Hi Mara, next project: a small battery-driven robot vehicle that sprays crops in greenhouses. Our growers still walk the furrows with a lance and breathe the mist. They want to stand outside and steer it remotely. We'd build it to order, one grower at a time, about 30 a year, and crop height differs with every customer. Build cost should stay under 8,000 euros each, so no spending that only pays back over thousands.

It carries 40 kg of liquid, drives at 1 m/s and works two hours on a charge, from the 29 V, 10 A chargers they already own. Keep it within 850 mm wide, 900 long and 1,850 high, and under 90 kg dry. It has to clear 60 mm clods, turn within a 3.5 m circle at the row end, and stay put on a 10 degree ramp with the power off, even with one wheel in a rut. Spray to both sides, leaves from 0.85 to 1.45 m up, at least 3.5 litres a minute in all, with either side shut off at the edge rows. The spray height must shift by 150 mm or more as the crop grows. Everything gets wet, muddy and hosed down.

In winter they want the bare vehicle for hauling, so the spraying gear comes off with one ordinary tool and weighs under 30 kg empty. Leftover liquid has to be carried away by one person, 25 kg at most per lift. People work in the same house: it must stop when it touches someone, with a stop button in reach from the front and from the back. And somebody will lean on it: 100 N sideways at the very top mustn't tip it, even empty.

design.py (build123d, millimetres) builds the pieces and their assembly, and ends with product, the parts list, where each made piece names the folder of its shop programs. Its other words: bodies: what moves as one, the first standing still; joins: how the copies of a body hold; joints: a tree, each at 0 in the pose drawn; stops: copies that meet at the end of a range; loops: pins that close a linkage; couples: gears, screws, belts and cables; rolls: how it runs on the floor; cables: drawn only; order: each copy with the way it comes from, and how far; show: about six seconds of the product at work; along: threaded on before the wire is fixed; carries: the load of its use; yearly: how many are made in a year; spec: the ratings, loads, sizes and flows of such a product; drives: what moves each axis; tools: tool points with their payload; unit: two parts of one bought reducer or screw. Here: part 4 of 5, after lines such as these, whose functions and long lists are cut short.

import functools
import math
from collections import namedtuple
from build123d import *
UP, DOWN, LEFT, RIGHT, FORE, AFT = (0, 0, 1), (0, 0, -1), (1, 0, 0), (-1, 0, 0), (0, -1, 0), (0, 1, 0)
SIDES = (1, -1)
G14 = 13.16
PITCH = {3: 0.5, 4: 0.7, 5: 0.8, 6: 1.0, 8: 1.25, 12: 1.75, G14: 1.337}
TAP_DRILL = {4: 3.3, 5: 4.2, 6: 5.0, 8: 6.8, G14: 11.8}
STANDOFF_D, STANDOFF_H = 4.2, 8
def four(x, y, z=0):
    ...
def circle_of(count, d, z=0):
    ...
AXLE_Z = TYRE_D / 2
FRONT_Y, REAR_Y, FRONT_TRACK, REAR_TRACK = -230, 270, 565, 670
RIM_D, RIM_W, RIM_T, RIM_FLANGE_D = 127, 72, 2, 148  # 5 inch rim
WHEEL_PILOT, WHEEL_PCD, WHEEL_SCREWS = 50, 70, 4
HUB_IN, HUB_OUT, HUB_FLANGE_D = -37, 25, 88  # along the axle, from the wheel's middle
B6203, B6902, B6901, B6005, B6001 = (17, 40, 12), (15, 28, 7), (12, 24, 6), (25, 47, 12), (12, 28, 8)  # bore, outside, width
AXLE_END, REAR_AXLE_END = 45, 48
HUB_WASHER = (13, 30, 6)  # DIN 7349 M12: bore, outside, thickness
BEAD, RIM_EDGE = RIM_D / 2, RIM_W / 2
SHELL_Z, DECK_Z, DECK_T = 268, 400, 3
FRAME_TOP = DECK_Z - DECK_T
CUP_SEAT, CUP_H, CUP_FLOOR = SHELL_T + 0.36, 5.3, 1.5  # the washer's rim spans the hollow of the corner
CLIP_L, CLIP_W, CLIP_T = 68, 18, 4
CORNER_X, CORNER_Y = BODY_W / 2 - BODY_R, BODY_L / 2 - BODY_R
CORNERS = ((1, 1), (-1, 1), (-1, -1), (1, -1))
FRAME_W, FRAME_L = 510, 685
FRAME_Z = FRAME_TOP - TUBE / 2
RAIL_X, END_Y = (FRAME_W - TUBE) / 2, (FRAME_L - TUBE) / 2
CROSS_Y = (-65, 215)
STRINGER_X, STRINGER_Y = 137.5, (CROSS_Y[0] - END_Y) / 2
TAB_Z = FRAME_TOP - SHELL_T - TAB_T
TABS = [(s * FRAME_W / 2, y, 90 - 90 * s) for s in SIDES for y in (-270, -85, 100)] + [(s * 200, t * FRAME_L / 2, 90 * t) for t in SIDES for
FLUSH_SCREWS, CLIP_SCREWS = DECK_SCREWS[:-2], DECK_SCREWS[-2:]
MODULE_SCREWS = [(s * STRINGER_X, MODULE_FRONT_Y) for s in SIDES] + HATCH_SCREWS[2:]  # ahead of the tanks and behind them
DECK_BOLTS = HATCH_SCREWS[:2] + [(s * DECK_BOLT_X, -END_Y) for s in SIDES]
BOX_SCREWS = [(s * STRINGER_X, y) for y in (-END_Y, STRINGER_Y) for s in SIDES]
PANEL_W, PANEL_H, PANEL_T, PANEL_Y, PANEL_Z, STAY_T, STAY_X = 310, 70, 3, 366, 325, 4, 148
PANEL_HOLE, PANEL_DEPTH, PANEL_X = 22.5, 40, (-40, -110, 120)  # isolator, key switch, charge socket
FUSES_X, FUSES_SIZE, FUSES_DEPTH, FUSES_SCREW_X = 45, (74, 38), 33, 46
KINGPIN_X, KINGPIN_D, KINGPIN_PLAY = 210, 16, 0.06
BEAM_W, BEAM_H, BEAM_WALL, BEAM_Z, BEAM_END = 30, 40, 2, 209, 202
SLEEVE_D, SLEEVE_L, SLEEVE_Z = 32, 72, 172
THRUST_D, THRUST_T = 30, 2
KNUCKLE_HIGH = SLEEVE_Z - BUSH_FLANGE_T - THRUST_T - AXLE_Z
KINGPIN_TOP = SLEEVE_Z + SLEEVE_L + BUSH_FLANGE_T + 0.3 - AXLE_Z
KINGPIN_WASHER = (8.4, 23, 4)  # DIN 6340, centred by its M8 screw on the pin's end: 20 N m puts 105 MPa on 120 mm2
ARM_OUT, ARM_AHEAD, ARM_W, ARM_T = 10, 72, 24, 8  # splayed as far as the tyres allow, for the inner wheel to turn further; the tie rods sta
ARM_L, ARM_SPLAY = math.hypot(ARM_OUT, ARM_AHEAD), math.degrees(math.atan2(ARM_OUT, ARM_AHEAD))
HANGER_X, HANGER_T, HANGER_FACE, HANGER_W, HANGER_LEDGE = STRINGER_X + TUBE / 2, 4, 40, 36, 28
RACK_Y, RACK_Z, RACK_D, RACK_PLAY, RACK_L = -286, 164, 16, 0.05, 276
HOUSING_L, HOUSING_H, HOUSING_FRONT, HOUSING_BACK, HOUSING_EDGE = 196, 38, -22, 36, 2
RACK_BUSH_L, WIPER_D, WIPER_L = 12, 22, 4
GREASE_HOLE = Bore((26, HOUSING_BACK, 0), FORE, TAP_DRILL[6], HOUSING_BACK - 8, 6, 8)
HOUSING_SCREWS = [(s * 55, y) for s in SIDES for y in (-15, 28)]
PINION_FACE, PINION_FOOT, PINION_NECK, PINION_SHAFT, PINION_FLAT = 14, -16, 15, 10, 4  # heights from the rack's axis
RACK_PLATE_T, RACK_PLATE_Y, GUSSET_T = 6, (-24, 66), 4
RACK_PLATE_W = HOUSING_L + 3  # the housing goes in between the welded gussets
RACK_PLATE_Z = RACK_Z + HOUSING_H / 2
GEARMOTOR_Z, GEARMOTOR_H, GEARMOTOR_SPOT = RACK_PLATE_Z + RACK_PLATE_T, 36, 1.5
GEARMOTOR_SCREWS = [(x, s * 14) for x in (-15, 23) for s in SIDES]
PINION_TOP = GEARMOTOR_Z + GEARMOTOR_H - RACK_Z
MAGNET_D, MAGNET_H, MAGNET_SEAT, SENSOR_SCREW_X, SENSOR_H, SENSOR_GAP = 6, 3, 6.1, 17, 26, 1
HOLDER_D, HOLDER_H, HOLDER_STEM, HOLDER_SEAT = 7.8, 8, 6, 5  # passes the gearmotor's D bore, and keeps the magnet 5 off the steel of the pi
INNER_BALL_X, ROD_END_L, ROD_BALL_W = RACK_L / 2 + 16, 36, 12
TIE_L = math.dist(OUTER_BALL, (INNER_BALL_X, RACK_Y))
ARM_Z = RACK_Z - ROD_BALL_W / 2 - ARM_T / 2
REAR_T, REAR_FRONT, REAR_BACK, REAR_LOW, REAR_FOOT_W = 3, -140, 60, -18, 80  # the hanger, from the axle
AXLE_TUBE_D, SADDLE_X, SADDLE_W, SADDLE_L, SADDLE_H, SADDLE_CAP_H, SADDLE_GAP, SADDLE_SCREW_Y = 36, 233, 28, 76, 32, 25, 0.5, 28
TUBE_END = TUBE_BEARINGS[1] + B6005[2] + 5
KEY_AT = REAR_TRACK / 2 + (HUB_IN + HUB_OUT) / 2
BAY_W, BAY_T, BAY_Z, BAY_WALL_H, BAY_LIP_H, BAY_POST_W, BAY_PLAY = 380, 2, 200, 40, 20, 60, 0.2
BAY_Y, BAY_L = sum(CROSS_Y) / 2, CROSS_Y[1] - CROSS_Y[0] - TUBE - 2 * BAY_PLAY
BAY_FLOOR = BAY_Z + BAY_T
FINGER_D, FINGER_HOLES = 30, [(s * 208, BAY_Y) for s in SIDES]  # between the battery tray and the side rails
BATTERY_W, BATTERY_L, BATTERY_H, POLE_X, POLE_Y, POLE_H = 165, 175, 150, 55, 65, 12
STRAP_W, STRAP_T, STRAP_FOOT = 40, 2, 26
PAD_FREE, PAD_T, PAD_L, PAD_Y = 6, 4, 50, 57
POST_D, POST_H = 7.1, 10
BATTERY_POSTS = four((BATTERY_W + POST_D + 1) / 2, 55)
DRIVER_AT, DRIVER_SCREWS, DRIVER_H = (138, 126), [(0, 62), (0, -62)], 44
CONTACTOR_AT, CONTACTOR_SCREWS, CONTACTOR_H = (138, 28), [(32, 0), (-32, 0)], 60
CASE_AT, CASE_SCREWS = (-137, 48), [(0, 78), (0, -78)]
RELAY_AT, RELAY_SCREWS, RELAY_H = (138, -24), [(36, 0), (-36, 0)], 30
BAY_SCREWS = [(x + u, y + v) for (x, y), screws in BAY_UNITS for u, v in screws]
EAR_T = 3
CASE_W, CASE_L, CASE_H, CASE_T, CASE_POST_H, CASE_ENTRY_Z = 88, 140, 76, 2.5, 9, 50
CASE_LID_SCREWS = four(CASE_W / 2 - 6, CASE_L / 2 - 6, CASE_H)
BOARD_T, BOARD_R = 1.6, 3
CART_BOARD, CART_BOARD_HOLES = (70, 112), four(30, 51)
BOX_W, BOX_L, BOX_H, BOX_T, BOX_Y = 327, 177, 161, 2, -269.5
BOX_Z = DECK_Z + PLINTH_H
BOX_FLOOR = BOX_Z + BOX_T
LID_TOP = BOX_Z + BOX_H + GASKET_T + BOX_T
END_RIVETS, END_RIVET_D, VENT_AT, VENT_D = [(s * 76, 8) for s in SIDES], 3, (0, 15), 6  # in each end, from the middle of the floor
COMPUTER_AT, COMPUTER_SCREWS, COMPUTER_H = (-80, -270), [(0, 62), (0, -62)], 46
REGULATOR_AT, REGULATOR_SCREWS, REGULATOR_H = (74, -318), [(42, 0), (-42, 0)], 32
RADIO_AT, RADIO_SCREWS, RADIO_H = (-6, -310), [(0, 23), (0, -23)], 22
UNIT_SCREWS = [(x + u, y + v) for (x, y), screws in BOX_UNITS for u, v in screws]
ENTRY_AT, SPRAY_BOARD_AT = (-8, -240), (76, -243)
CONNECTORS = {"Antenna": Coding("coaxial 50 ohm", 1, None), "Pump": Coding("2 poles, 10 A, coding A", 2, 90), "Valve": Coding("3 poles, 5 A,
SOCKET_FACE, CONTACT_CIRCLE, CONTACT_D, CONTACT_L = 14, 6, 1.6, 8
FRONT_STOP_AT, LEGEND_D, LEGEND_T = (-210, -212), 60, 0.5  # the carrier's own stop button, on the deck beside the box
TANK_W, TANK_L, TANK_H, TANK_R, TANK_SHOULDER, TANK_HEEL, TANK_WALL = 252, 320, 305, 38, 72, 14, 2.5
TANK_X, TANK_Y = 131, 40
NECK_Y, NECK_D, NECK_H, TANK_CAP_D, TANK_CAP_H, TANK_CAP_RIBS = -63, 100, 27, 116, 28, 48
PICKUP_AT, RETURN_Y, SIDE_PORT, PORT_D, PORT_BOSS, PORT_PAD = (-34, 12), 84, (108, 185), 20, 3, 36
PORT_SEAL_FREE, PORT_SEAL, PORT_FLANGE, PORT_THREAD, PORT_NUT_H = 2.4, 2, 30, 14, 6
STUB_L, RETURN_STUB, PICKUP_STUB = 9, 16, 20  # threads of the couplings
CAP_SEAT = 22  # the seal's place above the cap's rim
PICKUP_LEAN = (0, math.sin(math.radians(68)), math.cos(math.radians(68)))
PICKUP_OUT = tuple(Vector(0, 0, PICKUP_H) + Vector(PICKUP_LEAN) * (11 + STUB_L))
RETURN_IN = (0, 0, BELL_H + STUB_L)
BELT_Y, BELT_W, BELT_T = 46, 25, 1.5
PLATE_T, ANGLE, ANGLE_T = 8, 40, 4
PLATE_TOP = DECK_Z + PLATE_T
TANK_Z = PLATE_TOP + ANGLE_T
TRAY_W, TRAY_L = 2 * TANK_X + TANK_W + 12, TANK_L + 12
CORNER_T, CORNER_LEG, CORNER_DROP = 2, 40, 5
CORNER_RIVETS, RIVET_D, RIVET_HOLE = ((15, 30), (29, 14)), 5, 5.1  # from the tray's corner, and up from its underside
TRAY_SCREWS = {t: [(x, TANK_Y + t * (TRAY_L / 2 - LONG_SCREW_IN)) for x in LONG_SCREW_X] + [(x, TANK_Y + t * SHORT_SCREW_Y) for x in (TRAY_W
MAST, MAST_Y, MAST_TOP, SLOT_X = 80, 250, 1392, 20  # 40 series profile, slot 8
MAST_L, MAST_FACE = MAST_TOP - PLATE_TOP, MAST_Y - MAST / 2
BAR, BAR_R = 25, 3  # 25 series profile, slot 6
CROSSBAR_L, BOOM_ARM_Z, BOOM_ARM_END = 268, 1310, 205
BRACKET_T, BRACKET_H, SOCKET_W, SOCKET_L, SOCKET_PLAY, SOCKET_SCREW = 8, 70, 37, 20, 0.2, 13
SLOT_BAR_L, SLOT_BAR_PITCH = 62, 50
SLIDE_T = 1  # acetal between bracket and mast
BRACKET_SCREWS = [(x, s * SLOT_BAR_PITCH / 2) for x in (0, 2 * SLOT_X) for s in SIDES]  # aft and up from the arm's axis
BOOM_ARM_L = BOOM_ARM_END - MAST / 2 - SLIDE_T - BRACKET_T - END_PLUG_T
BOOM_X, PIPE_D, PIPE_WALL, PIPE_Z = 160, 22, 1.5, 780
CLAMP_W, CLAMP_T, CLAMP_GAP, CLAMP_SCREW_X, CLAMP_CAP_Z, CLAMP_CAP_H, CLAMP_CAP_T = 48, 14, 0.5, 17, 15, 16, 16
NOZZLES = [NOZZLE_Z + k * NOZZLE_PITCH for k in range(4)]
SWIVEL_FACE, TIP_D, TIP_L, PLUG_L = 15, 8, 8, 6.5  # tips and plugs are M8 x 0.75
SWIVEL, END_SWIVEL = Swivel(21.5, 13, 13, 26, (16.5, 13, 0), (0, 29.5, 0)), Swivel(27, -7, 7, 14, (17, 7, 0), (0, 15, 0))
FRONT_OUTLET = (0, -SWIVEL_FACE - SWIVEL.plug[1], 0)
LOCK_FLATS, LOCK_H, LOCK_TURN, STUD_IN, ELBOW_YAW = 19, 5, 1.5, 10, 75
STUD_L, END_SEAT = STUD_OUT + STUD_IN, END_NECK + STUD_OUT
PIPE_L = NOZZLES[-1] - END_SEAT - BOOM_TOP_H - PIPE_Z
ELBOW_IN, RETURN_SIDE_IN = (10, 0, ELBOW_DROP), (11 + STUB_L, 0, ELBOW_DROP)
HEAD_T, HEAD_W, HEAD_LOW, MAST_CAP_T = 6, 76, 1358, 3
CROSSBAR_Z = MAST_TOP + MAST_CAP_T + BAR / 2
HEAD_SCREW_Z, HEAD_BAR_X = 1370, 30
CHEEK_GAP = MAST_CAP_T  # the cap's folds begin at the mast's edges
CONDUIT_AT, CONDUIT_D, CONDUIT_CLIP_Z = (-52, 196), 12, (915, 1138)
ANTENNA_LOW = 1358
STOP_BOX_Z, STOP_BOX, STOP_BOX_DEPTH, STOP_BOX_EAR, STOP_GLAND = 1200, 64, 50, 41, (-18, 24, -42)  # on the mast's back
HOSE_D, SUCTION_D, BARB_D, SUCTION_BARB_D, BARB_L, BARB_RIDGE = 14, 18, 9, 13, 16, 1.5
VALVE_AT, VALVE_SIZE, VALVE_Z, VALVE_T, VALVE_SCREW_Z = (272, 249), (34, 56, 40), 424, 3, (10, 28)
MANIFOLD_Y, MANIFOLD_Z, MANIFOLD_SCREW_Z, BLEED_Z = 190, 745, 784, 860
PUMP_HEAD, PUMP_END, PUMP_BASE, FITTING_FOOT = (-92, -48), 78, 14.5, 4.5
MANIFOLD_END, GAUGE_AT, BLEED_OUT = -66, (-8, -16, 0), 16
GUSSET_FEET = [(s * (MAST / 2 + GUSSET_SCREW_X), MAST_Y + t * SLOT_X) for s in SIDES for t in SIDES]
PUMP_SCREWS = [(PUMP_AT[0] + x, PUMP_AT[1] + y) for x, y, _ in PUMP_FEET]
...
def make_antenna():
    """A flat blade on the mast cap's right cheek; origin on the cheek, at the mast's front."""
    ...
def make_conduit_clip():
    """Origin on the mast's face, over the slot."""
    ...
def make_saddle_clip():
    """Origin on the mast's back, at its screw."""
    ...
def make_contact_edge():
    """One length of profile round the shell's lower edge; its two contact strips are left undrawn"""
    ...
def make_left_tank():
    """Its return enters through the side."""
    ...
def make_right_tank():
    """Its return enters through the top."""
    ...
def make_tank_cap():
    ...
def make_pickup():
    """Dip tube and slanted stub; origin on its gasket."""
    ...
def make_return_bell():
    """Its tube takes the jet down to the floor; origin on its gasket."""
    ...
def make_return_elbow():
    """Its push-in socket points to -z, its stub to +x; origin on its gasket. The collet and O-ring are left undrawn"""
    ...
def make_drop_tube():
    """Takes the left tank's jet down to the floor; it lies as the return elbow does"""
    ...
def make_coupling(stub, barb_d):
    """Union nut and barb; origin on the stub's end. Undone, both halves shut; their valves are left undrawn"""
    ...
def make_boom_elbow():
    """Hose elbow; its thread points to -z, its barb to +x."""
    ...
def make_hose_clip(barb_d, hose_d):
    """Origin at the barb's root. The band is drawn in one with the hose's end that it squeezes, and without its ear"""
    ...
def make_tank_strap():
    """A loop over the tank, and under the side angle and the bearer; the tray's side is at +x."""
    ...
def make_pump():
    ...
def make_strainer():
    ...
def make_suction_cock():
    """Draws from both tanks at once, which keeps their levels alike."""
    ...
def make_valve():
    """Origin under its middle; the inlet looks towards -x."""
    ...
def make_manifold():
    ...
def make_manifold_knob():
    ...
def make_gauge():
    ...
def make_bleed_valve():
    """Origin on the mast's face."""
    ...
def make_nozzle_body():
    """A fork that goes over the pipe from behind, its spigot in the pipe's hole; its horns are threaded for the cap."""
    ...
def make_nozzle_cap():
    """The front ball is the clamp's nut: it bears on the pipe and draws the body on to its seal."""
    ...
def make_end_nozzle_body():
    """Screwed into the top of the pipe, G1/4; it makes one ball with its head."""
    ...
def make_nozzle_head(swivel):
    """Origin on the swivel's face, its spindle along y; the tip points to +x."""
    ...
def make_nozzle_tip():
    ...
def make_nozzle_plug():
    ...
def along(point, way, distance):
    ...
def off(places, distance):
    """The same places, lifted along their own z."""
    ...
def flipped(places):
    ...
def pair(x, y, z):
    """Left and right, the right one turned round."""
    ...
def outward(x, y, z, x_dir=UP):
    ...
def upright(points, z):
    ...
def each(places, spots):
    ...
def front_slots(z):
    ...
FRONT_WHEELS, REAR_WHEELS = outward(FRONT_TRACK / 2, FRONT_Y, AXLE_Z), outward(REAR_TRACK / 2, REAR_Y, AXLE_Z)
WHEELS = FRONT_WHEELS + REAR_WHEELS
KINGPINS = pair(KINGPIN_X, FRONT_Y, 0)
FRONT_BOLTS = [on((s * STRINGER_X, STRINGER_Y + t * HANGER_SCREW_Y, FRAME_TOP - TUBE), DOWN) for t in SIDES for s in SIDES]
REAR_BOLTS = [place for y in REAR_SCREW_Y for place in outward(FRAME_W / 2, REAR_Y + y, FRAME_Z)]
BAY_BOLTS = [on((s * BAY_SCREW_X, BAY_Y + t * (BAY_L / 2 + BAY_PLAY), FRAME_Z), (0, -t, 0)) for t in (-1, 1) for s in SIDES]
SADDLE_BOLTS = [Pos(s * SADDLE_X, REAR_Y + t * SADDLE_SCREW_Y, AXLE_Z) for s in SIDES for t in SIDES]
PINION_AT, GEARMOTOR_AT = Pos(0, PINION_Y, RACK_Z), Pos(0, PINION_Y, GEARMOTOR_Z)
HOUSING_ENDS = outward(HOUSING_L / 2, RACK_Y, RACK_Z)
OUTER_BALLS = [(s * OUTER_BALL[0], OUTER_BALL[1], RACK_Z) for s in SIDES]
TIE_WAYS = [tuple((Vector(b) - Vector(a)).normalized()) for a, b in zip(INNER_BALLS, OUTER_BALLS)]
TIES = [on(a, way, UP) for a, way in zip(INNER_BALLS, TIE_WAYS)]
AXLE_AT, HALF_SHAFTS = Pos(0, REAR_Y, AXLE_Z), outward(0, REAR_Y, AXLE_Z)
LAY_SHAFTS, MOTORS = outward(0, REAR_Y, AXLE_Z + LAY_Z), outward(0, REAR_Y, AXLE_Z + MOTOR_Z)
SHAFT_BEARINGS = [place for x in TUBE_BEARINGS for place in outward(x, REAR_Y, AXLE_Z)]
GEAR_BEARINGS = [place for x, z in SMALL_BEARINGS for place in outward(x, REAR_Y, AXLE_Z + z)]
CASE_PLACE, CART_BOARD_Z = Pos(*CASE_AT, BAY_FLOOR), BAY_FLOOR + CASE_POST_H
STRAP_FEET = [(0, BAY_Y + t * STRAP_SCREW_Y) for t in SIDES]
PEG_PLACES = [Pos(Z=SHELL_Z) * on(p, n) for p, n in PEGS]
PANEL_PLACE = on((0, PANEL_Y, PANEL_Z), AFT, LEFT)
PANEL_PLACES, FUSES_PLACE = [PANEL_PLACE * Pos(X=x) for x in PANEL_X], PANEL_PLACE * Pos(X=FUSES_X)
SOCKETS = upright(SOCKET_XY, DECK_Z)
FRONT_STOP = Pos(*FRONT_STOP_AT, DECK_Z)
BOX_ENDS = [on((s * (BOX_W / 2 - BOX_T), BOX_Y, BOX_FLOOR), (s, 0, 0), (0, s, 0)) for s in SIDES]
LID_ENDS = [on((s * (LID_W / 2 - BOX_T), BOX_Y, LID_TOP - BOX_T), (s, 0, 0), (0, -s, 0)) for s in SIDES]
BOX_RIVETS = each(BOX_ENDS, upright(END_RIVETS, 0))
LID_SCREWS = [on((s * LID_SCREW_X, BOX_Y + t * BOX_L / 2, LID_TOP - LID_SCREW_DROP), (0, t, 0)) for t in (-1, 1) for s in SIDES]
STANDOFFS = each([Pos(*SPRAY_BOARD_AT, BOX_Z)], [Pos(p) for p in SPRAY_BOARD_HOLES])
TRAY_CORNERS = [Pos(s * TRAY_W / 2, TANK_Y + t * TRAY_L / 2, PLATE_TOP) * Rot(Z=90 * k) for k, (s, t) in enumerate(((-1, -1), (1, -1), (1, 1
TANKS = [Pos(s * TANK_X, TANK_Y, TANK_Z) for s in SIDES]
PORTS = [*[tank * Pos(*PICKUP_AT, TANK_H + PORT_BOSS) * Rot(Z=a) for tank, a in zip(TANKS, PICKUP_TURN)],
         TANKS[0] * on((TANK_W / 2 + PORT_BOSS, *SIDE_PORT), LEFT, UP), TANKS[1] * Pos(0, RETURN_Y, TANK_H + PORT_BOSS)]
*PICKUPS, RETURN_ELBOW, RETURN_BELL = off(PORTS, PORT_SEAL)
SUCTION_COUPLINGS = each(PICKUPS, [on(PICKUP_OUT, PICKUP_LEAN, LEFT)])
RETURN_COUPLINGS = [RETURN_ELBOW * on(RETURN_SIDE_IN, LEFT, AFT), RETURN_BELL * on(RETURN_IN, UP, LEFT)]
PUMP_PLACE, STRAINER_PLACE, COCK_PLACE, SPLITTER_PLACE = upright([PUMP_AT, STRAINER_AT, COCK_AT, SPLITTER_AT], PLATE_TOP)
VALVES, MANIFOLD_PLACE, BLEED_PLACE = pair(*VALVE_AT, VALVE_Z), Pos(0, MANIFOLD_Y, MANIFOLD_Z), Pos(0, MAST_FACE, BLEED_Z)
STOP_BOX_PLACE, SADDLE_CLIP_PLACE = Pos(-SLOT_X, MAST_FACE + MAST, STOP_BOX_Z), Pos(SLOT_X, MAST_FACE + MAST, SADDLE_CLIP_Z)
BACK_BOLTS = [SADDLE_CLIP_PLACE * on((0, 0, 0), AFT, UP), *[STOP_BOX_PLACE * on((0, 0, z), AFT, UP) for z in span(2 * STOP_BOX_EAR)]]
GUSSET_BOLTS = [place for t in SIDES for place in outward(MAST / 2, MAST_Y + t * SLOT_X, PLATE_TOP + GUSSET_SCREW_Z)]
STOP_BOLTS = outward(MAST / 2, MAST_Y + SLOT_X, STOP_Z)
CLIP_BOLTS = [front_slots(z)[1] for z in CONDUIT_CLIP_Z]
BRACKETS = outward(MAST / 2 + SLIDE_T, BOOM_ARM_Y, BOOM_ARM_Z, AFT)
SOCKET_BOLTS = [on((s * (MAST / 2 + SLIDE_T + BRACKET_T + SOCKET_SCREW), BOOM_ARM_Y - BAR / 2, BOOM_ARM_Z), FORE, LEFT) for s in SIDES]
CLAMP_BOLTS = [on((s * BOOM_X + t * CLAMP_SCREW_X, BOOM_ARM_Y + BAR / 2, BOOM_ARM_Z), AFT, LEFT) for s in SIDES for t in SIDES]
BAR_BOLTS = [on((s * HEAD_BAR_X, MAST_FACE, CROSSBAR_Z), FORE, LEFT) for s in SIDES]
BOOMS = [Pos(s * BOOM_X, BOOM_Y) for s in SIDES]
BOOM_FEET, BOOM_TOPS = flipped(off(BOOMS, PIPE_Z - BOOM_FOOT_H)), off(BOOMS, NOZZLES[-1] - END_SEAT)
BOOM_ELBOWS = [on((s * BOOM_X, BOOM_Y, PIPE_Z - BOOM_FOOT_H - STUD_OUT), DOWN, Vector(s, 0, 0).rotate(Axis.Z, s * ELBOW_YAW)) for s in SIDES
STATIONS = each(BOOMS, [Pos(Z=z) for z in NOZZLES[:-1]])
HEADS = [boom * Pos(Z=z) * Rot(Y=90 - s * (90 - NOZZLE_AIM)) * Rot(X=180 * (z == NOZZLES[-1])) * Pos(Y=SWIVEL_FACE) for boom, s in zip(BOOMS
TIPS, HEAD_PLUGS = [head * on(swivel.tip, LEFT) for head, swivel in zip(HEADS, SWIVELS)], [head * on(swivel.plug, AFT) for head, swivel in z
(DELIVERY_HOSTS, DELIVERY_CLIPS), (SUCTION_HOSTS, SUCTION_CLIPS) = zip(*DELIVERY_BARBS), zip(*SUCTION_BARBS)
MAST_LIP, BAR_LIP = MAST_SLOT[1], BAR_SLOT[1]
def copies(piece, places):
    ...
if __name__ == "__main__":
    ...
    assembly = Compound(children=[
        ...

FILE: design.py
        *copies(make_end_member(), [Pos(0, t * END_Y, FRAME_Z) for t in (-1, 1)]),  # End member
        *copies(make_cross_member(), [Pos(0, y, FRAME_Z) * Rot(Z=180 * k) for k, y in enumerate(CROSS_Y)]),  # Cross member
        *copies(make_stringer(), [Pos(s * STRINGER_X, STRINGER_Y, FRAME_Z) for s in SIDES]),  # Stringer
        *copies(make_deck_tab(), [Pos(x, y, TAB_Z) * Rot(Z=a) for x, y, a in TABS]),  # Deck tab
        *copies(make_switch_stay(), [Pos(X=s * STAY_X) for s in SIDES]),  # Switch stay
        PANEL_PLACE * Pos(Z=-PANEL_T) * make_service_panel(),  # Service panel-1
        *copies(make_rivet_nut(8), FRONT_BOLTS + REAR_BOLTS + upright(MODULE_SCREWS + DECK_BOLTS, FRAME_TOP)),  # Rivet nut M8
        *copies(make_rivet_nut(6), BAY_BOLTS + upright(BOX_SCREWS, FRAME_TOP)),  # Rivet nut M6

        Pos(0, FRONT_Y, BEAM_Z) * make_front_beam(),  # Front beam-1
        Pos(HANGER_X, FRONT_Y, BEAM_Z) * make_left_hanger(),  # Left hanger-1
        Pos(-HANGER_X, FRONT_Y, BEAM_Z) * make_right_hanger(),  # Right hanger-1
        *copies(make_cap_screw(8, 20), off(FRONT_BOLTS, HANGER_T) + off(REAR_BOLTS, REAR_T)),  # Hanger screw
        *copies(make_kingpin_sleeve(), off(KINGPINS, SLEEVE_Z)),  # Kingpin sleeve
        *copies(make_bush(True), off(KINGPINS, SLEEVE_Z + SLEEVE_L) + flipped(off(KINGPINS, SLEEVE_Z))),  # Kingpin bush
        Pos(0, RACK_Y, RACK_PLATE_Z) * make_rack_plate(),  # Rack plate-1
        *copies(make_rack_gusset(), [Pos(s * (RACK_PLATE_W + GUSSET_T) / 2, FRONT_Y - BEAM_W / 2, GEARMOTOR_Z) for s in SIDES]),  # Rack gusset
        *copies(make_knuckle(), off(KINGPINS, AXLE_Z)),  # Knuckle
        *copies(make_stub_axle(), FRONT_WHEELS),  # Stub axle
        *copies(make_steering_arm(), [Pos(s * KINGPIN_X, FRONT_Y, ARM_Z) * Rot(Z=s * ARM_SPLAY - 90) for s in SIDES]),  # Steering arm
        *copies(make_washer(KINGPIN_D + 0.2, THRUST_D, THRUST_T), off(KINGPINS, AXLE_Z + KNUCKLE_HIGH)),  # Thrust washer
        *copies(make_washer(*KINGPIN_WASHER), off(KINGPINS, AXLE_Z + KINGPIN_TOP)),  # Kingpin washer
        *copies(make_cap_screw(8, 20), off(KINGPINS, AXLE_Z + KINGPIN_TOP + KINGPIN_WASHER[2])),  # Kingpin screw
        *copies(make_washer(13, 24, 2.5), off(FRONT_WHEELS, HUB_OUT)),  # Washer M12
        *copies(make_locknut(12), off(FRONT_WHEELS, HUB_OUT + 2.5) + off(REAR_WHEELS, HUB_OUT + HUB_WASHER[2])),  # Locknut M12
        Pos(0, RACK_Y, RACK_Z) * make_rack_housing(),  # Rack housing-1
        *copies(make_cap_screw(5, 45), flipped(upright([(x, RACK_Y + y) for x, y in HOUSING_SCREWS], RACK_Z - HOUSING_H / 2))),  # Housing screw
        *copies(make_bush(False), off(HOUSING_ENDS, -WIPER_L)),  # Rack bush
        *copies(make_wiper(), HOUSING_ENDS),  # Rack wiper
        PINION_AT * Pos(Z=-HOUSING_H / 2) * make_well_plug(),  # Well plug-1
        Pos(0, RACK_Y, RACK_Z) * on(GREASE_HOLE.at, AFT) * make_grease_nipple(),  # Grease nipple-1
        on((0, RACK_Y, RACK_Z), LEFT, AFT) * make_rack(),  # Rack-1
        PINION_AT * Rot(Z=90) * make_pinion(),  # Pinion-1
        PINION_AT * Pos(Z=PINION_NECK) * make_bearing_ring(B6902, True),  # Upper bearing outer-1
        PINION_AT * Pos(Z=PINION_NECK) * make_bearing_ring(B6902, False),  # Upper bearing inner-1
        PINION_AT * Pos(Z=PINION_FOOT) * make_bearing_ring(B6901, True),  # Lower bearing outer-1
        PINION_AT * Pos(Z=PINION_FOOT) * make_bearing_ring(B6901, False),  # Lower bearing inner-1
        PINION_AT * Pos(Z=PINION_TOP) * make_magnet_holder(),  # Magnet holder-1
        PINION_AT * Pos(Z=PINION_TOP + HOLDER_H - MAGNET_H) * make_magnet(),  # Sensor magnet-1
        GEARMOTOR_AT * make_gearmotor_case(),  # Steering gearmotor-1
        GEARMOTOR_AT * make_gearmotor_output(),  # Gearmotor output-1
        *copies(make_cap_screw(4, 40), each([GEARMOTOR_AT], upright(GEARMOTOR_SCREWS, GEARMOTOR_H - GEARMOTOR_SPOT))),  # Gearmotor screw
        GEARMOTOR_AT * Pos(Z=GEARMOTOR_H) * make_steering_sensor(),  # Steering sensor-1
        *copies(make_cap_screw(3, 8), [GEARMOTOR_AT * Pos(s * SENSOR_SCREW_X, 0, GEARMOTOR_H + EAR_T) for s in SIDES]),  # Sensor screw
        *copies(make_joint_socket(), outward(INNER_BALL_X, RACK_Y, RACK_Z)),  # Joint socket
        *copies(make_joint_stud(), TIES),  # Tie rod
        *copies(make_thin_nut(8, 13, 4), off(TIES, TIE_L - ROD_END_L - 4)),  # Jam nut
        *copies(make_rod_end(), [on(p, UP, way) for p, way in zip(OUTER_BALLS, TIE_WAYS)]),  # Rod end
        *copies(make_rod_end_ball(), [Pos(p) for p in OUTER_BALLS]),  # Rod end ball
        *copies(make_cap_screw(8, 35), upright(OUTER_BALLS, RACK_Z + ROD_BALL_W / 2)),  # Rod end screw
        *copies(make_locknut(8), flipped(upright(OUTER_BALLS, ARM_Z - ARM_T / 2))),  # Rod end nut
        *copies(make_front_hub(), FRONT_WHEELS),  # Front hub
        *copies(make_hub_spacer(), off(FRONT_WHEELS, HUB_IN + B6203[2])),  # Hub spacer
        *copies(make_bearing_ring(B6203, True), off(FRONT_WHEELS, HUB_IN) + off(FRONT_WHEELS, HUB_OUT - B6203[2])),  # Wheel bearing outer
        *copies(make_bearing_ring(B6203, False), off(FRONT_WHEELS, HUB_IN) + off(FRONT_WHEELS, HUB_OUT - B6203[2])),  # Wheel bearing inner

        Pos(FRAME_W / 2, REAR_Y, AXLE_Z) * make_left_rear_hanger(),  # Left rear hanger-1
        Pos(-FRAME_W / 2, REAR_Y, AXLE_Z) * make_right_rear_hanger(),  # Right rear hanger-1
        *copies(make_axle_saddle(), pair(SADDLE_X, REAR_Y, AXLE_Z)),  # Axle saddle
        *copies(make_saddle_cap(), flipped(pair(SADDLE_X, REAR_Y, AXLE_Z))),  # Saddle cap
        *copies(make_cap_screw(8, 40), off(flipped(SADDLE_BOLTS), SADDLE_CAP_H)),  # Saddle screw
        *copies(make_cap_screw(8, 16), off(SADDLE_BOLTS, SADDLE_H + REAR_T)),  # Foot screw
        AXLE_AT * make_axle_case(),  # Axle case-1
        *copies(make_axle_gear(), HALF_SHAFTS),  # Axle gear
        *copies(make_lay_shaft(), LAY_SHAFTS),  # Lay shaft
        *copies(make_half_shaft(), HALF_SHAFTS),  # Half shaft
        *copies(make_bearing_ring(B6005, True), SHAFT_BEARINGS),  # Shaft bearing outer
        *copies(make_bearing_ring(B6005, False), SHAFT_BEARINGS),  # Shaft bearing inner
        *copies(make_bearing_ring(B6001, True), GEAR_BEARINGS),  # Gear bearing outer
        *copies(make_bearing_ring(B6001, False), GEAR_BEARINGS),  # Gear bearing inner
        *copies(make_washer(B6005[0], B6005[1], 4.5), outward(TUBE_END - 4.5, REAR_Y, AXLE_Z)),  # Shaft seal
        *copies(make_drive_stator(), MOTORS),  # Drive stator
        *copies(make_drive_rotor(), MOTORS),  # Drive rotor
        *copies(make_drive_brake(), MOTORS),  # Drive brake
        *copies(make_drive_encoder(), MOTORS),  # Drive encoder
        *copies(make_key(), off(REAR_WHEELS, KEY_AT - REAR_TRACK / 2)),  # Hub key
        *copies(make_rear_hub(), REAR_WHEELS),  # Rear hub
        *copies(make_washer(*HUB_WASHER), off(REAR_WHEELS, HUB_OUT)),  # Hub washer
        *copies(make_tyre(), WHEELS),  # Tyre
        *copies(make_inner_tube(), WHEELS),  # Inner tube
        *copies(make_rim(), WHEELS),  # Rim
        *copies(make_bead_ring(), off(WHEELS + flipped(WHEELS), RIM_EDGE + RIM_T)),  # Bead ring
        *copies(make_cap_screw(8, 16), each(WHEELS, [Pos(p) for p in circle_of(WHEEL_SCREWS, WHEEL_PCD, RIM_T)])),  # Wheel screw

        Pos(0, BAY_Y, BAY_Z) * make_battery_tray(),  # Battery tray-1
        *copies(make_button_screw(6, 16), off(BAY_BOLTS, BAY_PLAY + BAY_T)),  # Bay screw
        *copies(make_clinch_nut(4), flipped(upright(BAY_SCREWS, BAY_Z) + upright(UNIT_SCREWS, BOX_Z))),  # Clinch nut M4
        *copies(make_clinch_nut(6), flipped(upright(STRAP_FEET, BAY_Z))),  # Clinch nut M6
        *copies(make_cap_screw(4, 8), upright(BAY_SCREWS, BAY_FLOOR + EAR_T) + upright(UNIT_SCREWS, BOX_FLOOR + EAR_T) + [FUSES_PLACE * Pos(s * FUSES_SCREW_X, 0, EAR_T) for s in SIDES]),  # Unit screw
        *copies(make_washer(4, POST_D, POST_H), upright([(x, BAY_Y + y) for x, y, _ in BATTERY_POSTS], BAY_Z)),  # Battery post
        Pos(0, BAY_Y, BAY_FLOOR) * make_battery(),  # Battery-1
        *copies(make_battery_pad(), [Pos(0, BAY_Y + t * PAD_Y, BAY_FLOOR + BATTERY_H + PAD_T - PAD_FREE) for t in SIDES]),  # Battery pad
        Pos(0, BAY_Y, BAY_FLOOR) * make_battery_strap(),  # Battery strap-1
        *copies(make_cap_screw(6, 10), upright(STRAP_FEET, BAY_FLOOR + STRAP_T)),  # Strap screw
        Pos(*DRIVER_AT, BAY_FLOOR) * make_traction_driver(),  # Traction driver-1

        Pos(*CONTACTOR_AT, BAY_FLOOR) * make_contactor(),  # Contactor-1
        Pos(*RELAY_AT, BAY_FLOOR) * make_safety_relay(),  # Safety relay-1
        FUSES_PLACE * make_fuse_block(),  # Fuse block-1
        CASE_PLACE * make_controller_case(),  # Controller case-1
        CASE_PLACE * Pos(Z=CASE_H) * make_controller_lid(),  # Controller lid-1
        *copies(make_cap_screw(4, 12), off(each([CASE_PLACE], [Pos(p) for p in CASE_LID_SCREWS]), 4)),  # Case screw
        Pos(*CASE_AT, CART_BOARD_Z) * make_cart_board(),  # Cart board-1
        *copies(make_cap_screw(3, 6), off(each([CASE_PLACE], [Pos(p) for p in CART_BOARD_HOLES]), CASE_POST_H + BOARD_T) + off(STANDOFFS, STANDOFF_H + BOARD_T)),  # Board screw
        *copies(make_cable_entry(), [CASE_PLACE * on((0, CASE_L / 2, CASE_ENTRY_Z), AFT, LEFT), Pos(*ENTRY_AT, DECK_Z), Pos(*ENTRY_AT, BOX_FLOOR)]),  # Cable entry

        Pos(Z=SHELL_Z) * make_shell(),  # Shell-1
        Pos(Z=SHELL_Z) * make_contact_edge(),  # Contact edge-1
        *copies(make_corner_cap(), [Pos(s * CORNER_X, t * CORNER_Y, SHELL_Z) * Rot(Z=90 * k) for k, (s, t) in enumerate(CORNERS)]),  # Corner cap
        *copies(make_cup_washer(), off(flipped(PEG_PLACES), CUP_SEAT)),  # Cap washer
        *copies(make_tapping_screw(), off(flipped(PEG_PLACES), CUP_SEAT + CUP_H)),  # Cap screw
        PANEL_PLACES[0] * make_isolator(),  # Battery isolator-1
        PANEL_PLACES[1] * make_key_switch(),  # Key switch-1
        PANEL_PLACES[2] * make_charge_socket(),  # Charge socket-1
        *copies(make_thin_nut(22, 27, 4), PANEL_PLACES[:1] + off(flipped(PANEL_PLACES[1:]), PANEL_T) + off(flipped([FRONT_STOP]), DECK_T)),  # Panel nut
        Pos(Z=FRAME_TOP) * make_deck(),  # Deck-1
        Pos(Z=FRAME_TOP) * make_hatch(),  # Hatch-1
        *copies(make_finger_grommet(), upright(FINGER_HOLES, DECK_Z)),  # Finger grommet
        *copies(make_button_screw(8, 16), upright(DECK_BOLTS, DECK_Z)),  # Deck bolt
        *copies(make_sunk_screw(4, 12), upright(FLUSH_SCREWS, DECK_Z)),  # Deck screw
        *copies(make_deck_clip(), upright(CLIP_SCREWS, DECK_Z)),  # Deck clip
        *copies(make_sunk_screw(4, 16), upright(CLIP_SCREWS, DECK_Z + CLIP_T)),  # Clip screw
        SOCKETS[0] * make_deck_socket(CONNECTORS["Antenna"]),  # Antenna socket-1
        SOCKETS[1] * make_deck_socket(CONNECTORS["Pump"]),  # Pump socket-1
        SOCKETS[2] * make_deck_socket(CONNECTORS["Valve"]),  # Valve socket-1
        SOCKETS[3] * make_deck_socket(CONNECTORS["Stop"]),  # Stop socket-1
        *copies(make_thin_nut(16, 20, 4), off(flipped(SOCKETS), DECK_T)),  # Socket nut
        SOCKETS[0] * make_deck_plug(CONNECTORS["Antenna"]),  # Antenna plug-1
        SOCKETS[1] * make_deck_plug(CONNECTORS["Pump"]),  # Pump plug-1
        SOCKETS[2] * make_deck_plug(CONNECTORS["Valve"]),  # Valve plug-1
        SOCKETS[3] * make_deck_plug(CONNECTORS["Stop"]),  # Stop plug-1

        Pos(0, BOX_Y, DECK_Z) * make_plinth(),  # Plinth-1
        Pos(0, BOX_Y, BOX_Z) * make_box(),  # Box-1
        *copies(make_box_end(), BOX_ENDS),  # Box end
        *copies(make_box_vent(), each(BOX_ENDS, [Pos(*VENT_AT, BOX_T)])),  # Box vent
        *copies(make_tie_mount(), each(BOX_RIVETS, [Rot(Y=180)])),  # Tie mount
        *copies(make_rivet(END_RIVET_D, 2 * BOX_T), off(BOX_RIVETS, BOX_T)),  # Box rivet
        *copies(make_cap_screw(6, 35), upright(BOX_SCREWS, BOX_FLOOR)),  # Box screw
        Pos(0, BOX_Y, LID_TOP) * Rot(Y=180) * make_box_lid(),  # Box lid-1
        *copies(make_lid_end(), LID_ENDS),  # Lid end
        Pos(0, BOX_Y, LID_TOP - BOX_T) * Rot(Y=180) * make_lid_gasket(),  # Lid gasket-1
        *copies(make_rivet_nut(4, closed=True), LID_SCREWS),  # Lid nut
        *copies(make_shoulder_screw(), LID_SCREWS[:2]),  # Lid screw
        *copies(make_thumb_screw(), LID_SCREWS[2:]),  # Thumb screw
        Pos(*COMPUTER_AT, BOX_FLOOR) * make_computer(),  # Computer-1
        Pos(*REGULATOR_AT, BOX_FLOOR) * make_pump_regulator(),  # Voltage regulator-1
        Pos(*RADIO_AT, BOX_FLOOR) * make_radio(),  # Radio-1
        *copies(make_washer(3, STANDOFF_D, STANDOFF_H), STANDOFFS),  # Standoff
        Pos(*SPRAY_BOARD_AT, BOX_Z + STANDOFF_H) * make_spray_board(),  # Spray board-1

        Pos(Z=DECK_Z) * make_front_foot(),  # Front foot-1
        Pos(Z=DECK_Z) * make_mast_plate(),  # Mast plate-1
        *copies(make_cap_screw(8, 25), upright(MODULE_SCREWS[:2], PLATE_TOP)),  # Front module screw
        *copies(make_cap_screw(8, 25), upright(MODULE_SCREWS[2:], PLATE_TOP)),  # Rear module screw
        *copies(make_long_angle(), [Pos(0, TANK_Y + t * TRAY_L / 2, PLATE_TOP) * Rot(Z=90 + 90 * t) for t in (-1, 1)]),  # Long angle
        *copies(make_short_angle(), [Pos(s * TRAY_W / 2, TANK_Y, PLATE_TOP) * Rot(Z=90 * s) for s in SIDES]),  # Short angle
        Pos(0, TANK_Y, PLATE_TOP) * make_bearer(),  # Bearer-1
        *copies(make_sunk_screw(5, 10), upright(TRAY_SCREWS[-1] + TRAY_SCREWS[1], TANK_Z)),  # Tray screw
        *copies(make_corner_plate(), TRAY_CORNERS),  # Corner plate
        *copies(make_rivet(RIVET_D, CORNER_T + ANGLE_T), each(TRAY_CORNERS, [place for u, z in CORNER_RIVETS for place in (on((u, -CORNER_T, z), FORE), on((-CORNER_T, u, z), RIGHT))])),  # Corner rivet
        TANKS[0] * make_left_tank(),  # Left tank-1
        TANKS[1] * make_right_tank(),  # Right tank-1
        *copies(make_tank_cap(), each(TANKS, [Pos(0, NECK_Y, TANK_H + NECK_H - CAP_SEAT)])),  # Tank cap
        *copies(make_washer(NECK_D - 12, NECK_D, 2), each(TANKS, [Pos(0, NECK_Y, TANK_H + NECK_H)])),  # Cap seal
        *copies(make_pickup(), PICKUPS),  # Pickup
        RETURN_BELL * make_return_bell(),  # Return bell-1
        RETURN_ELBOW * make_return_elbow(),  # Return elbow-1
        RETURN_ELBOW * make_drop_tube(),  # Drop tube-1
        *copies(make_washer(PORT_D, PORT_FLANGE, PORT_SEAL_FREE), PORTS),  # Port gasket
        *copies(make_thin_nut(PORT_D, 26, PORT_NUT_H), off(flipped(PORTS), TANK_WALL)),  # Port nut
        *copies(make_coupling(PICKUP_STUB, SUCTION_BARB_D), SUCTION_COUPLINGS),  # Suction coupling
        *copies(make_coupling(RETURN_STUB, BARB_D), RETURN_COUPLINGS),  # Return coupling
        *copies(make_tank_strap(), pair(TANK_X, TANK_Y + BELT_Y, TANK_Z)),  # Tank strap

        PUMP_PLACE * make_pump(),  # Pump-1
        *copies(make_cap_screw(5, 20), upright(PUMP_SCREWS, PLATE_TOP + PUMP_BASE)),  # Pump screw
        STRAINER_PLACE * make_strainer(),  # Strainer-1
        COCK_PLACE * make_suction_cock(),  # Suction cock-1
        SPLITTER_PLACE * make_valve_splitter(),  # Valve splitter-1
        *copies(make_cap_screw(5, 10), upright(FITTING_SCREWS, PLATE_TOP + FITTING_FOOT)),  # Fitting screw
        *copies(make_valve_bracket(), [Pos(s * VALVE_AT[0], VALVE_AT[1], PLATE_TOP) for s in SIDES]),  # Valve bracket
        *copies(make_button_screw(5, 8), upright(VALVE_FEET, PLATE_TOP + VALVE_T)),  # Valve foot screw
        *copies(make_valve(), VALVES),  # Solenoid valve
        *copies(make_button_screw(5, 10), [on((s * VALVE_AT[0], VALVE_AT[1] - VALVE_SIZE[1] / 2 - VALVE_T, VALVE_Z + z), FORE) for s in SIDES for z in VALVE_SCREW_Z]),  # Valve screw
        MANIFOLD_PLACE * make_manifold(),  # Pressure regulator-1
        MANIFOLD_PLACE * on((MANIFOLD_END, 0, 0), RIGHT) * make_manifold_knob(),  # Regulator knob-1
        MANIFOLD_PLACE * on(GAUGE_AT, FORE) * make_gauge(),  # Pressure gauge-1
        BLEED_PLACE * make_bleed_valve(),  # Bleed valve-1
        *copies(make_hose_clip(BARB_D, HOSE_D), DELIVERY_CLIPS),  # Hose clip
        *copies(make_hose_clip(SUCTION_BARB_D, SUCTION_D), SUCTION_CLIPS),  # Suction clip

        Pos(0, MAST_Y, PLATE_TOP) * make_mast(),  # Mast-1
        *copies(make_sunk_screw(8, 25), flipped(upright([(x, MAST_Y + y) for x, y, _ in four(SLOT_X, SLOT_X)], DECK_Z))),  # Mast screw
        *copies(make_mast_gusset(), pair(MAST / 2, MAST_Y, PLATE_TOP)),  # Mast gusset
        *copies(make_cap_screw(6, 10), upright(GUSSET_FEET, PLATE_TOP + ANGLE_T)),  # Gusset screw
        *copies(make_slot_nut(6, 20), off(GUSSET_BOLTS + front_slots(MANIFOLD_SCREW_Z) + front_slots(BLEED_Z) + CLIP_BOLTS + STOP_BOLTS + front_slots(HEAD_SCREW_Z) + BACK_BOLTS, -MAST_LIP)),  # Mast nut
        *copies(make_button_screw(6, 14), off(GUSSET_BOLTS + front_slots(MANIFOLD_SCREW_Z) + BACK_BOLTS[1:], ANGLE_T)),  # Long slot screw
        *copies(make_button_screw(6, 12), off(front_slots(BLEED_Z), 3) + off(CLIP_BOLTS, 2) + off(STOP_BOLTS, 1.6) + off(BACK_BOLTS[:1], 2)),  # Slot screw
        *copies(make_button_screw(6, 16), off(front_slots(HEAD_SCREW_Z), HEAD_T)),  # Head screw
        *copies(make_washer(6.4, 12, 1.6), STOP_BOLTS),  # Stop washer
        *copies(make_conduit_clip(), [Pos(-SLOT_X, MAST_FACE, z) for z in CONDUIT_CLIP_Z]),  # Conduit clip
        SADDLE_CLIP_PLACE * make_saddle_clip(),  # Saddle clip-1
        STOP_BOX_PLACE * make_stop_box(),  # Stop box-1
        *copies(make_stop_button(), [STOP_BOX_PLACE * on((0, STOP_BOX_DEPTH, 0), AFT), FRONT_STOP * Pos(Z=LEGEND_T)]),  # Stop button
        FRONT_STOP * make_washer(PANEL_HOLE, LEGEND_D, LEGEND_T),  # Stop legend-1
        Pos(0, MAST_Y, MAST_TOP) * make_mast_cap(),  # Mast cap-1
        *copies(make_button_screw(8, 16), [Pos(s * SLOT_X, MAST_Y + SLOT_X, MAST_TOP + MAST_CAP_T) for s in SIDES]),  # Mast cap screw
        on((0, MAST_FACE, HEAD_LOW), FORE, LEFT) * make_head_plate(),  # Head plate-1
        on((0, MAST_FACE + BAR / 2, CROSSBAR_Z), LEFT, UP) * make_crossbar(),  # Crossbar-1
        *copies(make_end_plug(BAR, TAP_DRILL[6] + 0.04), outward(CROSSBAR_L / 2, MAST_FACE + BAR / 2, CROSSBAR_Z) + off(BRACKETS, BRACKET_T + BOOM_ARM_L)),  # End plug
        *copies(make_slot_nut(5, 12), off(SOCKET_BOLTS + CLAMP_BOLTS + BAR_BOLTS, -BAR_LIP)),  # Bar nut
        *copies(make_button_screw(5, 12), off(BAR_BOLTS, HEAD_T)),  # Crossbar screw
        Pos(-MAST / 2 - CHEEK_GAP - MAST_CAP_T, MAST_FACE, ANTENNA_LOW) * make_antenna(),  # Antenna-1

        *copies(make_arm_bracket(), BRACKETS),  # Arm bracket
        *copies(make_slide_pad(), off(BRACKETS, -SLIDE_T)),  # Slide pad
        *copies(make_slot_nut(6, SLOT_BAR_L, span(SLOT_BAR_PITCH)), each(BRACKETS, [Pos(x, 0, -SLIDE_T - MAST_LIP) * Rot(Z=90) for x in (0, 2 * SLOT_X)])),  # Bracket nut
        *copies(make_cap_screw(6, 18), each(BRACKETS, upright(BRACKET_SCREWS, BRACKET_T))),  # Bracket screw
        *copies(make_boom_arm(), off(BRACKETS, BRACKET_T)),  # Boom arm
        *copies(make_sunk_screw(6, 20), flipped(BRACKETS)),  # Arm screw
        *copies(make_cap_screw(5, 12), off(SOCKET_BOLTS, (SOCKET_W - BAR) / 2)),  # Socket screw
        *copies(make_pipe_clamp(), each(off(BOOMS, BOOM_ARM_Z), [Rot(Z=180)])),  # Pipe clamp
        *copies(make_cap_screw(5, 20), off(CLAMP_BOLTS, CLAMP_T)),  # Clamp foot screw
        *copies(make_clamp_cap(), off(BOOMS, BOOM_ARM_Z)),  # Clamp cap
        *copies(make_cap_screw(5, 25), [Pos(Z=CLAMP_CAP_Z) * place for place in off(CLAMP_BOLTS, CLAMP_T + 2 * CLAMP_GAP + CLAMP_CAP_T)]),  # Clamp screw
        *copies(make_boom_pipe(), off(BOOMS, PIPE_Z)),  # Boom pipe
        *copies(make_boom_foot(), off(BOOMS, PIPE_Z)),  # Boom foot
        *copies(make_boom_top(), flipped(off(BOOMS, PIPE_Z + PIPE_L))),  # Boom top
        *copies(make_boom_elbow(), BOOM_ELBOWS),  # Boom elbow
        *copies(make_thin_nut(G14, LOCK_FLATS, LOCK_H), BOOM_FEET + BOOM_TOPS),  # Boom nut
        *copies(make_nozzle_body(), STATIONS),  # Nozzle body
        *copies(make_nozzle_cap(), STATIONS),  # Nozzle cap
        *copies(make_end_nozzle_body(), off(BOOMS, NOZZLES[-1])),  # End nozzle body
        *copies(make_nozzle_head(SWIVEL), HEADS[:3] + HEADS[4:7]),  # Nozzle head
        *copies(make_nozzle_head(END_SWIVEL), HEADS[3::4]),  # End nozzle head
        *copies(make_nozzle_tip(), TIPS),  # Nozzle tip
        *copies(make_nozzle_plug(), HEAD_PLUGS + each(STATIONS, [on(FRONT_OUTLET, FORE)])),  # Nozzle plug
    ])


# ================================================================ pieces


def made(material, finish, *names):
    return {name: {"folder": name.lower().replace(" ", "_"), "material": material, "finish": finish} for name in names}


def bought(what, finish, material, grams, *threads):
    return {"bought": what, "finish": finish, "material": material, "grams": grams} | ({"threads": list(threads)} if threads else {})


def standard(size, finish="stainless steel"):
    return {"bought": size, "finish": finish}


def thread(male, d, start, way, length, pitch=None):
    return {"male": male, "d": d, "pitch": pitch or PITCH[d], "from": list(start), "to": list(along(start, way, length))}


def tip_thread(male, start, way):
    return thread(male, TIP_D, start, way, 4.5, 0.75)


BLACK, GREY, BRIGHT, ZINC = "#1b1b1d paint", "#8d8f93 paint", "stainless steel", "zinc steel"
DARK, WHITE, BLUE, RUBBER = "#141416 plastic", "#f4f4f2 plastic", "#1450d8 plastic", "black rubber"
S235, S355, STAINLESS, AL5052, AL6061, AL6063 = "mild steel S235", "structural steel S355", "stainless steel 304", "aluminium 5052-H32", "aluminium 6061-T6", "aluminium 6063-T6"
WHEEL = "pneumatic wheel 10 x 4.00-5 with split rim and bead rings"
WHEEL_BEARING = "BEARING 6203-2RS, sealed on both sides, 17 x 40 x 12"
TRANSAXLE = "twin-motor transaxle: for each wheel a 24 V 200 W motor, gearbox 40:1, 0.8 Nm spring brake and encoder"
GEARMOTOR = "worm gearmotor 24 V 30 W, 120:1, self-locking, with 12 Nm slip clutch, 10 mm D bore"
AXIAL_JOINT, ROD_END = "stainless axial ball joint M8 with boot, 18 degrees each way", "stainless rod end ISO 12240-4 M8 female, sealed"
REGULATOR = "bypass pressure regulator 0 to 6 bar with pressure and return distributors and gauge"
NOZZLE = "swivel spray nozzle for 22 mm pipe with FKM seals, screen and drip check, 0.5 L/min at 4 bar"
CASE, TANK_CAP = "polycarbonate case IP65 140 x 88 x 80 with lid seal and brass inserts", "vented tank cap 100 mm with FKM seal"
PORT_MALE = thread(True, PORT_D, (0, 0, 0), DOWN, PORT_THREAD, 1.5)

PIECES = {
    **made(S235, BLACK, "Side rail", "End member", "Cross member", "Stringer", "Deck tab", "Switch stay", "Service panel", "Battery tray", "Battery strap"),
    **made(S355, BLACK, "Left rear hanger", "Right rear hanger"),
    **made(S235, GREY, "Front beam", "Kingpin sleeve", "Rack plate", "Rack gusset"),
    **made(S355, GREY, "Left hanger", "Right hanger"),
    **made(S355, "#2a2b2e zinc steel", "Knuckle", "Stub axle", "Steering arm"),
    **made(S235, ZINC, "Hub spacer"),
    **made("steel C45", "chrome", "Rack"),
    **made("alloy steel 42CrMo4", "blackened steel", "Pinion"),
    **made("steel C45", BLACK, "Rear hub"),
    **made(AL6061, "#222224 anodised aluminium", "Rack housing", "Front hub", "Axle saddle", "Saddle cap", "Pipe clamp", "Clamp cap"),
    **made(AL6061, "aluminium", "Magnet holder"),
    **made("acetal (POM)", DARK, "Slide pad"),
    **made("FR4", "green", "Cart board", "Spray board"),
    **made("ASA", WHITE, "Shell"),
    **made("PA12", "#2fa81c paint", "Corner cap", "Deck clip"),
    **made(AL5052, BLACK, "Deck", "Hatch", "Box", "Box end", "Box lid", "Lid end"),
    **made("HDPE", DARK, "Plinth"),
    **made("foam", RUBBER, "Lid gasket", "Battery pad"),
    **made(AL6063, "aluminium", "Long angle", "Short angle", "Mast", "Crossbar", "Boom arm"),
    **made(AL5052, "aluminium", "Corner plate", "Bearer", "Front foot", "Mast plate", "Valve bracket", "Mast gusset", "Mast cap", "Head plate"),
    **made(AL6061, "#77787b anodised aluminium", "Arm bracket"),
    **made(STAINLESS, BRIGHT, "Boom pipe", "Boom foot", "Boom top"),

    "Tyre": bought(WHEEL, "#2b2a2a rubber", "rubber NR", 1050),
    "Inner tube": bought(WHEEL, RUBBER, "rubber", 170),
    "Rim": bought(WHEEL, BLACK, "steel", 700),
    "Bead ring": bought(WHEEL, "#e23d12 plastic", "PA6", 30),
    "Axle case": bought(TRANSAXLE, BLACK, "aluminium", 2350),
    "Axle gear": bought(TRANSAXLE, "steel", "steel", 520),
    "Lay shaft": bought(TRANSAXLE, "steel", "steel", 340),
    "Half shaft": bought(TRANSAXLE, "steel", "steel", 1050, thread(True, 12, (0, 0, REAR_TRACK / 2 + REAR_AXLE_END), DOWN, 20.5)),
    "Shaft bearing outer": bought(TRANSAXLE, "steel", "steel", 52),
    "Shaft bearing inner": bought(TRANSAXLE, "steel", "steel", 28),
    "Gear bearing outer": bought(TRANSAXLE, "steel", "steel", 14),
    "Gear bearing inner": bought(TRANSAXLE, "steel", "steel", 8),
    "Shaft seal": bought(TRANSAXLE, RUBBER, "rubber NBR", 12),
    "Drive stator": bought(TRANSAXLE, BLACK, "steel", 1150),
    "Drive rotor": bought(TRANSAXLE, "copper", "steel", 750),
    "Drive brake": bought(TRANSAXLE, ZINC, "steel", 480),
    "Drive encoder": bought(TRANSAXLE, DARK, "PA6", 50),
    "Steering gearmotor": bought(GEARMOTOR, BLACK, "aluminium", 520, *[thread(False, 3, (s * SENSOR_SCREW_X, 0, GEARMOTOR_H), DOWN, 8) for s in SIDES]),
    "Gearmotor output": bought(GEARMOTOR, "bronze", "bronze", 90),
    "Steering sensor": bought("absolute magnetic angle sensor 360 degrees, 5 V, IP67", DARK, "PA6", 20),
    "Joint socket": bought(AXIAL_JOINT, RUBBER, STAINLESS, 45, thread(True, 8, (0, 0, RACK_L / 2 - INNER_BALL_X), DOWN, 12)),
    "Tie rod": bought(AXIAL_JOINT, BRIGHT, STAINLESS, 28, thread(True, 8, (0, 0, TIE_L - ROD_END_L + 14), DOWN, 26)),

    "Rod end": bought(ROD_END, "blackened steel", STAINLESS, 36, thread(False, 8, (-ROD_END_L, 0, 0), LEFT, 17)),
    "Rod end ball": bought(ROD_END, BRIGHT, STAINLESS, 10),
    "Kingpin bush": bought("flanged sintered bronze bush 16 x 20 x 22", "bronze", "sintered bronze", 21),
    "Rack bush": bought("sintered bronze bush 16 x 20 x 12", "bronze", "sintered bronze", 10),
    "Rack wiper": bought("rod wiper 16 x 22 x 4", RUBBER, "rubber NBR", 1),
    "Well plug": bought("closing plug for a 20 mm hole", DARK, "HDPE", 1),
    "Grease nipple": bought("grease nipple DIN 71412 A M6", BRIGHT, STAINLESS, 3, thread(True, 6, (0, 0, 0), DOWN, 5.5)),
    "Thrust washer": bought("hardened thrust washer 16 x 30 x 2", "steel", "steel", 8),
    "Kingpin washer": bought("hardened washer DIN 6340 M8, 8.4 x 23 x 4", ZINC, "steel", 11),
    "Hub washer": bought("washer DIN 7349 M12, 13 x 30 x 6", BRIGHT, "steel", 27),
    "Hub key": bought("parallel key DIN 6885 A 6 x 6 x 45", "steel", "steel", 12),
    "Wheel bearing outer": bought(WHEEL_BEARING, "steel", "steel", 45),
    "Wheel bearing inner": bought(WHEEL_BEARING, "steel", "steel", 20),
    **{f"{name} bearing {race}": standard(f"BEARING {size}", "steel") for name, size in (("Upper", 6902), ("Lower", 6901)) for race in ("outer", "inner")},
    "Sensor magnet": bought("disc magnet 6 x 3, NdFeB, magnetised across its diameter", BRIGHT, "steel", 0.6),

    "Battery": bought("LiFePO4 battery 25.6 V 20 Ah with 50 A BMS protection, thermistor and covered poles", "#2a3f66 plastic", "ABS", 5000),
    "Traction driver": bought("two-channel DC motor driver 24 V 2 x 25 A with two brake outputs, two encoder inputs, enable and RS-485, IP66", "aluminium", "aluminium", 560),
    "Contactor": bought("sealed contactor 50 A, coil 24 V 4 W", DARK, "PA6", 190),
    "Safety relay": bought("safety relay 24 V 2 W for two two-channel stop buttons and an 8k2 contact edge, two 3 A contacts, IP65", "#f2c200 plastic", "PC", 140),
    "Fuse block": bought("sealed panel fuse block: 40 A main fuse, two buses of two blade fuses, minus bar", DARK, "PA6", 130),
    "Battery isolator": bought("battery isolator switch 22 mm, 48 V 100 A, lockable", "#d01818 plastic", "PA6", 110, thread(True, 22, (0, 0, 8), DOWN, 8 + PANEL_T, 1.5)),
    "Computer": bought("fanless vehicle computer 24 V 10 W with inertial unit and RS-485", "#3a3d42 anodised aluminium", "aluminium", 560),
    "Voltage regulator": bought("buck-boost converter 24 V 8 A", "aluminium", "aluminium", 210),
    "Radio": bought("radio modem 920 MHz, 5 V", "#c9ccd0 plastic", "ABS", 45),
    "Antenna": bought("adhesive on-metal blade antenna 920 MHz", "#8d8f93 plastic", "ASA", 30),
    "Controller case": bought(CASE, "#c9ccd0 plastic", "PC", 150, *[thread(False, 4, p, DOWN, 12) for p in CASE_LID_SCREWS], *[thread(False, 3, (x, y, CASE_POST_H), DOWN, 7) for x, y, _ in CART_BOARD_HOLES]),
    "Controller lid": bought("clear lid with seal for the 140 x 88 case", "clear", "PC", 55),
    "Cable entry": bought("slit cable entry grommet, eight ways, for a 38 mm hole", RUBBER, "rubber EPDM", 10),
    "Finger grommet": bought("membrane grommet for a 30 mm hole", RUBBER, "rubber EPDM", 2),
    "Box vent": bought("snap-in rubber membrane vent for a 6 mm hole, IP67", DARK, "rubber EPDM", 0.3),
    "Tie mount": bought("cable tie mount for a 3 mm rivet", WHITE, "PA6", 0.5),
    "Stop box": bought("enclosure IP66 for one 22 mm button, with cable gland", "#f2c200 plastic", "PC", 90, thread(False, 22, (0, STOP_BOX_DEPTH, 0), FORE, 16, 1.5)),
    "Stop button": bought("emergency stop button 22 mm, IP67 front and back, two contacts, normally closed, 24 V 3 A", "#d01818 plastic", "PA6", 45, thread(True, 22, (0, 0, 0), DOWN, 16, 1.5)),
    "Stop legend": bought("yellow legend plate 60 mm for a 22 mm stop button", "#f2c200 plastic", "PC", 2),
    "Key switch": bought("key switch 22 mm, 24 V 3 A", BRIGHT, "zinc", 50, thread(True, 22, (0, 0, 0), DOWN, 16, 1.5)),
    "Charge socket": bought("charge socket 22 mm with cap and cord grip, 29 V 15 A", DARK, "PA6", 30, thread(True, 22, (0, 0, 0), DOWN, 16, 1.5)),
    "Panel nut": bought("panel nut M22 x 1.5", DARK, "PA6", 3, thread(False, 22, (0, 0, 0), UP, 4, 1.5)),
    **{f"{name} socket": bought(f"panel socket M16, {coding.kind}, IP68", DARK, "PA6", 14, thread(True, 16, (0, 0, 0), DOWN, 12, 1.5), thread(True, 16, (0, 0, SOCKET_FACE), DOWN, 10, 1)) for name, coding in CONNECTORS.items()},
    **{f"{name} plug": bought(f"cable plug M16, {coding.kind}, IP68", DARK, "PA6", 16, thread(False, 16, (0, 0, 4), UP, 10, 1)) for name, coding in CONNECTORS.items()},
    "Valve splitter": bought("overmoulded Y splitter, three cores to two pairs, 24 V 4 A, IP68", DARK, "PA6", 22),
    "Socket nut": bought("panel nut M16 x 1.5", DARK, "PA6", 2, thread(False, 16, (0, 0, 0), UP, 4, 1.5)),
    "Conduit clip": bought("conduit clip 12 mm with thumb catch", DARK, "PA6", 6),
    "Saddle clip": bought("P-clip 18 mm", DARK, "PA6", 5),
    "Contact edge": bought("ribbon contact edge 21 x 4 with 8k2 end resistor, IP67, made to length", "#2fa81c rubber", "TPE", 300),

    **{name: bought("blow-moulded tank 20 L, 100 mm neck, drilled for its fittings", "#f1efec plastic", "HDPE", 1080, thread(True, NECK_D, (0, NECK_Y, TANK_H + NECK_H), DOWN, CAP_SEAT, 6)) for name in ("Left tank", "Right tank")},
    "Tank cap": bought(TANK_CAP, BLUE, "PP", 75, thread(False, NECK_D, (0, 0, 0), UP, CAP_SEAT, 6)),
    "Cap seal": bought(TANK_CAP, RUBBER, "rubber FKM", 7),
    "Pickup": bought("bulkhead suction pipe M20 with valved stub", WHITE, "PP", 40, PORT_MALE, thread(True, PICKUP_STUB, PICKUP_OUT, -Vector(PICKUP_LEAN), STUB_L, 1.5)),
    "Return bell": bought("bulkhead inlet M20 with valved stub, drop tube and 4 mm jet", "#8f969e plastic", "PP", 55, PORT_MALE, thread(True, RETURN_STUB, RETURN_IN, DOWN, STUB_L, 1.5)),
    "Return elbow": bought("bulkhead elbow M20 with valved stub and 12 mm push-in socket", DARK, "PP", 16, PORT_MALE, thread(True, RETURN_STUB, RETURN_SIDE_IN, RIGHT, STUB_L, 1.5)),
    "Drop tube": bought("bent drop tube 12 x 8 with 4 mm jet", WHITE, "PP", 11),
    "Port gasket": bought("flat gasket 20 x 30 x 2.4", RUBBER, "rubber FKM", 2),
    "Port nut": bought("back nut M20 x 1.5", WHITE, "PP", 2, thread(False, PORT_D, (0, 0, 0), UP, PORT_NUT_H, 1.5)),
    **{f"{name} coupling": bought(f"valved screw coupling M{stub} with {d} mm barb and FKM seal", finish, "PP", grams, thread(False, stub, (0, 0, 0), DOWN, STUB_L, 1.5))
       for name, stub, d, finish, grams in (("Suction", PICKUP_STUB, SUCTION_BARB_D, WHITE, 7), ("Return", RETURN_STUB, BARB_D, DARK, 5))},
    "Boom elbow": bought("adjustable hose elbow G1/4 to 9 mm barb", BRIGHT, "stainless steel 304", 65, thread(True, G14, (0, 0, 0), DOWN, STUD_L)),
    "Boom nut": bought("sealing lock nut G1/4 with PTFE ring", BRIGHT, STAINLESS, 7, thread(False, G14, (0, 0, 0), UP, LOCK_H)),
    "Hose clip": bought("stepless ear clamp for 14 mm hose", BRIGHT, STAINLESS, 3),
    "Suction clip": bought("stepless ear clamp for 18 mm hose", BRIGHT, STAINLESS, 4),
    "Tank strap": bought("cam buckle strap, polyester webbing 25 mm", "black fabric", "fabric", 80) | {"flexible": True},
    "Pump": bought("diaphragm pump 24 V 120 W, 6.5 L/min at 5 bar, with pressure switch and rubber feet", DARK, "PP", 1800),
    "Strainer": bought("line strainer 50 mesh, 13 mm barbs", "#9aa3ab plastic", "PP", 80),
    "Suction cock": bought("shut-off cock with twin inlet, 13 mm barbs", BLUE, "PP", 70),
